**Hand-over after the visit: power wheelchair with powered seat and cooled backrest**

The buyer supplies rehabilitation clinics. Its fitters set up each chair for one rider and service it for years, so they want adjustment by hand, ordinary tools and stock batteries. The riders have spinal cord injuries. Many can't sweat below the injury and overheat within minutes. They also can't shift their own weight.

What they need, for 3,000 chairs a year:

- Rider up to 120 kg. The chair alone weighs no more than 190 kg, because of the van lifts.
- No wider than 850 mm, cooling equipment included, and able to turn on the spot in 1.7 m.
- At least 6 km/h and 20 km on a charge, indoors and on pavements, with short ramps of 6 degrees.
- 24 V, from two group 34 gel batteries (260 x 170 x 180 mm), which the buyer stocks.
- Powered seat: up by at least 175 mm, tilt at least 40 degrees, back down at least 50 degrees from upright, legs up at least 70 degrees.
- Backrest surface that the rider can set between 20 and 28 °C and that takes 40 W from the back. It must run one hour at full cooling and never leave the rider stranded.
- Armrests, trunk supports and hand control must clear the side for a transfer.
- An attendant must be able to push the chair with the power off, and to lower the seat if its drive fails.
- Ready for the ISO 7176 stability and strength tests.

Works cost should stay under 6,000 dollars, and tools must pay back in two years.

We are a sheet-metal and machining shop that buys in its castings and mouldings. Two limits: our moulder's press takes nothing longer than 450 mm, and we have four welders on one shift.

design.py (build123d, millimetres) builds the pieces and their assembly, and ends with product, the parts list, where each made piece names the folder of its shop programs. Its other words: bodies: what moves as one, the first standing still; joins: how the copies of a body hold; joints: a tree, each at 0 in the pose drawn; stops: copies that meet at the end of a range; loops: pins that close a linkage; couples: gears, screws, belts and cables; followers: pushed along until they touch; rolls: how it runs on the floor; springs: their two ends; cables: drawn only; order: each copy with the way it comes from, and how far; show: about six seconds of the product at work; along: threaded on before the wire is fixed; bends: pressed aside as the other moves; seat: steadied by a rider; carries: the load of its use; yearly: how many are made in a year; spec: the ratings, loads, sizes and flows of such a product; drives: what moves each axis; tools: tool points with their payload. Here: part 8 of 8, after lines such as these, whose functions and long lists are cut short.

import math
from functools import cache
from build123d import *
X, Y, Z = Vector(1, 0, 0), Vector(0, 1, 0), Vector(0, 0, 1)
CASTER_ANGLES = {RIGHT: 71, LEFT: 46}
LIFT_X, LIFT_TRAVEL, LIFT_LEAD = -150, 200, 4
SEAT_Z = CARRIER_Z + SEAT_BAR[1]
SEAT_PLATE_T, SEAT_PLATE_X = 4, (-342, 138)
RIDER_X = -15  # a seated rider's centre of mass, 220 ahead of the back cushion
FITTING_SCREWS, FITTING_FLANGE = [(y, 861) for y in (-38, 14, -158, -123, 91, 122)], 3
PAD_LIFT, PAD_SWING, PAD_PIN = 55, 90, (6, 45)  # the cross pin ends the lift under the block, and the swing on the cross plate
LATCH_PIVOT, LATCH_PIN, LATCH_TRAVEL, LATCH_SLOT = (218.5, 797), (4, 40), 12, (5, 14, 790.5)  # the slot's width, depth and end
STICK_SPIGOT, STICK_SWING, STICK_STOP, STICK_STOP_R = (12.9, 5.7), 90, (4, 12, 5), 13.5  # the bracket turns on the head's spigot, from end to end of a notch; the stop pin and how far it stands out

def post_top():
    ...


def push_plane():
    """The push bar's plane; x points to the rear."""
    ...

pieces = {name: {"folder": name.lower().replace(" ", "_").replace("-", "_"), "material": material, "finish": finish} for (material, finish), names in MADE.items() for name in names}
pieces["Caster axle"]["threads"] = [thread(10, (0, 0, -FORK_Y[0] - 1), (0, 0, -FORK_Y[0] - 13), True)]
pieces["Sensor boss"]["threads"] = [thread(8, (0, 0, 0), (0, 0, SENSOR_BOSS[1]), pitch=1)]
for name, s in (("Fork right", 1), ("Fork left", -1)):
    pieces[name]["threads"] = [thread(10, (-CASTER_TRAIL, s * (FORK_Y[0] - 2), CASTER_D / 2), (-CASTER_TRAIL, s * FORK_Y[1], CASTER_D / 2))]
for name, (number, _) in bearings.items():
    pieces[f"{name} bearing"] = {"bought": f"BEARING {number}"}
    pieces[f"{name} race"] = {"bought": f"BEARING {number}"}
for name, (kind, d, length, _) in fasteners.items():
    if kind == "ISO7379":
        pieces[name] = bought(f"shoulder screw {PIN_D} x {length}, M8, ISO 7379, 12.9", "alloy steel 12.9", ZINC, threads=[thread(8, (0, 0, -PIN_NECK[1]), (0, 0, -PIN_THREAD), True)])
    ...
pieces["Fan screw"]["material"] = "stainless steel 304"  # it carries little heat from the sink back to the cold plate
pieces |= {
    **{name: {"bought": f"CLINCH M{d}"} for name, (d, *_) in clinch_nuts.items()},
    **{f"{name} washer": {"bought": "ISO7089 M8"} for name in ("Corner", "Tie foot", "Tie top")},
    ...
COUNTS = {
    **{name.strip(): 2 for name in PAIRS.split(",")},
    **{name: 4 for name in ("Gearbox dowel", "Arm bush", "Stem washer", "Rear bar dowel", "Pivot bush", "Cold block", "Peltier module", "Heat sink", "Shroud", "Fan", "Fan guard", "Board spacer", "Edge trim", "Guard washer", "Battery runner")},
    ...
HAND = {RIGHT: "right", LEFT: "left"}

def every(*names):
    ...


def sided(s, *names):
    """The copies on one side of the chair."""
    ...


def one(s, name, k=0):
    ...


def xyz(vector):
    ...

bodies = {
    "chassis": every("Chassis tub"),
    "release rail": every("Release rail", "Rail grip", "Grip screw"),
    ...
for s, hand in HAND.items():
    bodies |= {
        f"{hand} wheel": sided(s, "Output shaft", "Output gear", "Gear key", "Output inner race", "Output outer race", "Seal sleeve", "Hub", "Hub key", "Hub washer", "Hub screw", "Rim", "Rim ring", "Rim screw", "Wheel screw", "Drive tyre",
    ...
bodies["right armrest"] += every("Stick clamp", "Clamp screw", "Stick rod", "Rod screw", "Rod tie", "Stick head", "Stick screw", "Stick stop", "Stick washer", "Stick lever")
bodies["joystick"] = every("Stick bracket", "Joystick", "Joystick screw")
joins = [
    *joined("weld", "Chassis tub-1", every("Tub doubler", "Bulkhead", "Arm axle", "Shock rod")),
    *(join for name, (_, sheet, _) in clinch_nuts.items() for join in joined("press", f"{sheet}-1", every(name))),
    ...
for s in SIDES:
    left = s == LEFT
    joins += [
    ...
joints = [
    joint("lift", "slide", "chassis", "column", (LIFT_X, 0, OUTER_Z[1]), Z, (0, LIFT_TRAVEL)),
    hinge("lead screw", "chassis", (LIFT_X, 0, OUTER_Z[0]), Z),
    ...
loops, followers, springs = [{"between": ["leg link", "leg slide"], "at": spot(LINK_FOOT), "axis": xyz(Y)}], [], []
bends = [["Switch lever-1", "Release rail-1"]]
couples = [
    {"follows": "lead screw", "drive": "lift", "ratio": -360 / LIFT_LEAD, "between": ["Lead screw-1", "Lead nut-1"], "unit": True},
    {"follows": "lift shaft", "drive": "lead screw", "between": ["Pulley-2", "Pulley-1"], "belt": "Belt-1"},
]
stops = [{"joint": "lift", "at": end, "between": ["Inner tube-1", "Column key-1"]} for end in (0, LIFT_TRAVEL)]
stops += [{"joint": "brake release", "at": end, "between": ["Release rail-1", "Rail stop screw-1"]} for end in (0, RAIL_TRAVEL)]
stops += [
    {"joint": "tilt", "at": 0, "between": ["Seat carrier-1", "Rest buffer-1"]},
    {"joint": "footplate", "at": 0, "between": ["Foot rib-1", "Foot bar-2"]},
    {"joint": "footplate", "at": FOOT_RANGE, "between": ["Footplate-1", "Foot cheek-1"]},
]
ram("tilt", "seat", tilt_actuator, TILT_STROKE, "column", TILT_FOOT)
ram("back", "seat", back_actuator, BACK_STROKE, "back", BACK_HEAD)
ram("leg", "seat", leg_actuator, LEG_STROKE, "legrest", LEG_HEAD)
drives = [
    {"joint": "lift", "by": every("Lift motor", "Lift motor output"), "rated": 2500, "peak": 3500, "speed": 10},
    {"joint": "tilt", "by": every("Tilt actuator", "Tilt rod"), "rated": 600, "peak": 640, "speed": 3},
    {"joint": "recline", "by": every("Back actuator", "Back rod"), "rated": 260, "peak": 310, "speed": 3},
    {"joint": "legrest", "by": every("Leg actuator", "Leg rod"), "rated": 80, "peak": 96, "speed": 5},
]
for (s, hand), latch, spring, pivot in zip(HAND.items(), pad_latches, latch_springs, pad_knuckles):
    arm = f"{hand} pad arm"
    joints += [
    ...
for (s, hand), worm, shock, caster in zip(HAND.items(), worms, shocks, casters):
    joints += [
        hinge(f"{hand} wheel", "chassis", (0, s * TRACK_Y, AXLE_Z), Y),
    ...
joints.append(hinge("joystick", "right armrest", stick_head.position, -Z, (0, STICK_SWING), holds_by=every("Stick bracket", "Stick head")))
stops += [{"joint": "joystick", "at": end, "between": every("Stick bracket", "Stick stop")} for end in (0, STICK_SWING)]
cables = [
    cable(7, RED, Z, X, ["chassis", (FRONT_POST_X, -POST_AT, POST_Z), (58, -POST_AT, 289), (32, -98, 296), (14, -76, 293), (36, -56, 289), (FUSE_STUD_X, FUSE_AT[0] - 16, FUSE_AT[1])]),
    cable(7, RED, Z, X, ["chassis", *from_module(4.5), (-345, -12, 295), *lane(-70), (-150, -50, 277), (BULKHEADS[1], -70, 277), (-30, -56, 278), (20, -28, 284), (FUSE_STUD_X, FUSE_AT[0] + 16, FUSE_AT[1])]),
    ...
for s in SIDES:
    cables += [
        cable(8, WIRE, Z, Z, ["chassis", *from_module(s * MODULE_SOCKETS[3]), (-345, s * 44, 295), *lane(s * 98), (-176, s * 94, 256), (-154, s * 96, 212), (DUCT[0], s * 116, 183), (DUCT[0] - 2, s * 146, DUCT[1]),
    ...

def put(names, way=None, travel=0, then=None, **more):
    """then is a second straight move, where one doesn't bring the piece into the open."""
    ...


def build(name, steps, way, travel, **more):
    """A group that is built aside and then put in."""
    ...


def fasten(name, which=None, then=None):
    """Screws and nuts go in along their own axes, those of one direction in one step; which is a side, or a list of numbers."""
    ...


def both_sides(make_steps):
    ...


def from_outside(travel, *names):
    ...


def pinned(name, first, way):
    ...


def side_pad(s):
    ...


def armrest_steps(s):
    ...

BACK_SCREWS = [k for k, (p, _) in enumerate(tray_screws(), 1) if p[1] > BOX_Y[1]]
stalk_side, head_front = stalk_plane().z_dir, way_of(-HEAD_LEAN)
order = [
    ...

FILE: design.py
    *build("back", [
        put("Back panel-1"), *from_outside(10, "Back post"), *fasten("Panel screw"), *fasten("Groove screw"),
        *build("cross member", [put("Cross tube-1"), put("Cross plate-1", -Y, 10), put("Cross tie-1", Y, 10), put("Cross plate-2", Y, 10), put(every("Back lug"), -X, 25),
                                put(every("Fitting sleeve"), X, 20)], -X, 90), *fasten("Cross screw", then=250 * Z),
        put("Insulation-1", X, 10), put("Cold plate-1", X, 10),
        *(put(every(name), -X, 40) for name in ("Cut-out", "Cold cut-out", "Thermistor", "Cold block", "Peltier module", "Heat sink", "Shroud", "Fan", "Fan guard")), *fasten("Fan screw"),
        *both_sides(lambda s: build(f"{HAND[s]} hinge", [put(sided(s, "Hinge plate")), put(sided(s, "Hinge boss"), -s * Y, 10)], s * Y, 25)), *fasten("Hinge screw"), *both_sides(side_pad),
        *build("push bar", [put("Push bar-1"), put("Stalk saddle-1", stalk_side, 20), put(every("Push grip"), along="Push bar-1"), put(every("Corner cap"), -push_plane().x_dir, 60)], post_top().z_dir, 10),
        put(every("Corner sleeve"), post_top().z_dir, 65), put(every("Corner washer"), post_top().z_dir, 15), *fasten("Corner screw"),
        *build("headrest", [put("Stalk-1"), put("Knuckle-1", head_front, 10), put("Head shell-1", head_front, 40), put("Headrest nut-1", Y, 10), put("Head washer-1", -Y, 5), put("Head lever-1", -Y, 55),
                            put("Head pad-1", head_front, 10)], stalk_side, 10),
        put("Stalk lever-1", stalk_side, 25), put("Back cushion-1", X, 10), put(every("Back bolster"), X, 10),
    ], Z, 60), *from_outside(5, "Pivot washer"), *fasten("Back pivot"), *pinned("Back", 3, -X),
    put(every("Junction box", "Terminal block", "Red plug"), -X, 10), *fasten("Fitting screw"),
    *(put(copy, path=[xyz(12 * X), xyz(-y * Y), xyz(-260 * Z)]) for copy, (y, _) in zip(every("Fitting nut"), FITTING_SCREWS)), *both_sides(armrest_steps),
    put(every("Lead clip"), -Y, 10), *fasten("Lead clip screw"), put(every("Rod tie"), in_place="tied"),
    put(every("Box stud"), -Y, 10),
    *build("box frame", [put("Box back-1"), put(every("Box floor", "Box top"), -Y, 10), *fasten("Box screw", BACK_SCREWS), put(every("Board spacer"), -Y, 10), put("Cooler board-1", -Y, 10), *fasten("Board screw"),
                         put("Charge diode-1", -Y, 10)], -Y, 20),
    *fasten("Box mount screw"), *build("fused battery", [put("Cooler battery-1"), put("Fuse block-1", Z, 10), *fasten("Post screw")], Z, 20, then=-130 * Y), put("Battery strap-1", in_place="tied"),
    *build("box shell", [put("Box shell-1"), put("Charge socket-1", X, 22), put("Socket nut-1", -X, 20), put("Cooler dial-1", -X, 20), put("Dial nut-1", X, 16), put("Dial knob-1", X, 12)], -Y, 160),
    *fasten("Box screw", [k for k in range(1, COUNTS["Box screw"] + 1) if k not in BACK_SCREWS]), *fasten("Box tie screw"), put(every("Grommet"), -X, 10), put("Cooler switch-1", X, 30),
    put("Box lid-1", Z, 10), *fasten("Box lid screw"),
]

product = {
    "name": "Front-drive power wheelchair with a cooled backrest",
    "yearly": 3000,
    "pieces": pieces,
    "bodies": bodies,
    "joins": joins,
    "joints": joints,
    "stops": stops,
    "loops": loops,
    "couples": couples,
    "followers": followers,
    "bends": bends,
    "springs": springs,
    "drives": drives,
    "rolls": {"along": xyz(X), "wheels": [[f"{hand} {wheel}", one(s, tyre)] for s, hand in HAND.items() for wheel, tyre in (("wheel", "Drive tyre"), ("caster", "Caster tyre"))]},
    "tools": [{"on": "Seat plate-1", "at": [RIDER_X, 0, SEAT_Z + SEAT_PLATE_T], "payload_kg": 120}],
    "carries": [{"on": ["Seat cushion-1"], "newtons": 1200}],
    "seat": "Seat cushion-1",
    "cables": cables,
    "order": order,
    "show": [
        {"move": {"roll": 120, **{f"{hand} swivel": -CASTER_ANGLES[s] for s, hand in HAND.items()}}, "seconds": 0.6},
        {"move": {"roll": 620}, "seconds": 1},
        {"move": {"lift": LIFT_TRAVEL}, "seconds": 1},
        {"move": {"tilt": 28, "recline": 30, "legrest": 65}, "seconds": 1.3},
        {"move": {"tilt": 0, "recline": 0, "legrest": 0}, "seconds": 1},
        {"move": {"lift": 0, "right pad latch": LATCH_TRAVEL}, "seconds": 0.8},
        {"move": {"right pad arm.slide": PAD_LIFT}, "seconds": 0.3},
        {"move": {"right pad latch": 0, "right pad arm.turn": -PAD_SWING, "joystick": STICK_SWING}, "seconds": 0.6},
    ],
    "spec": {"grams": 150000, "volts": 24},
}
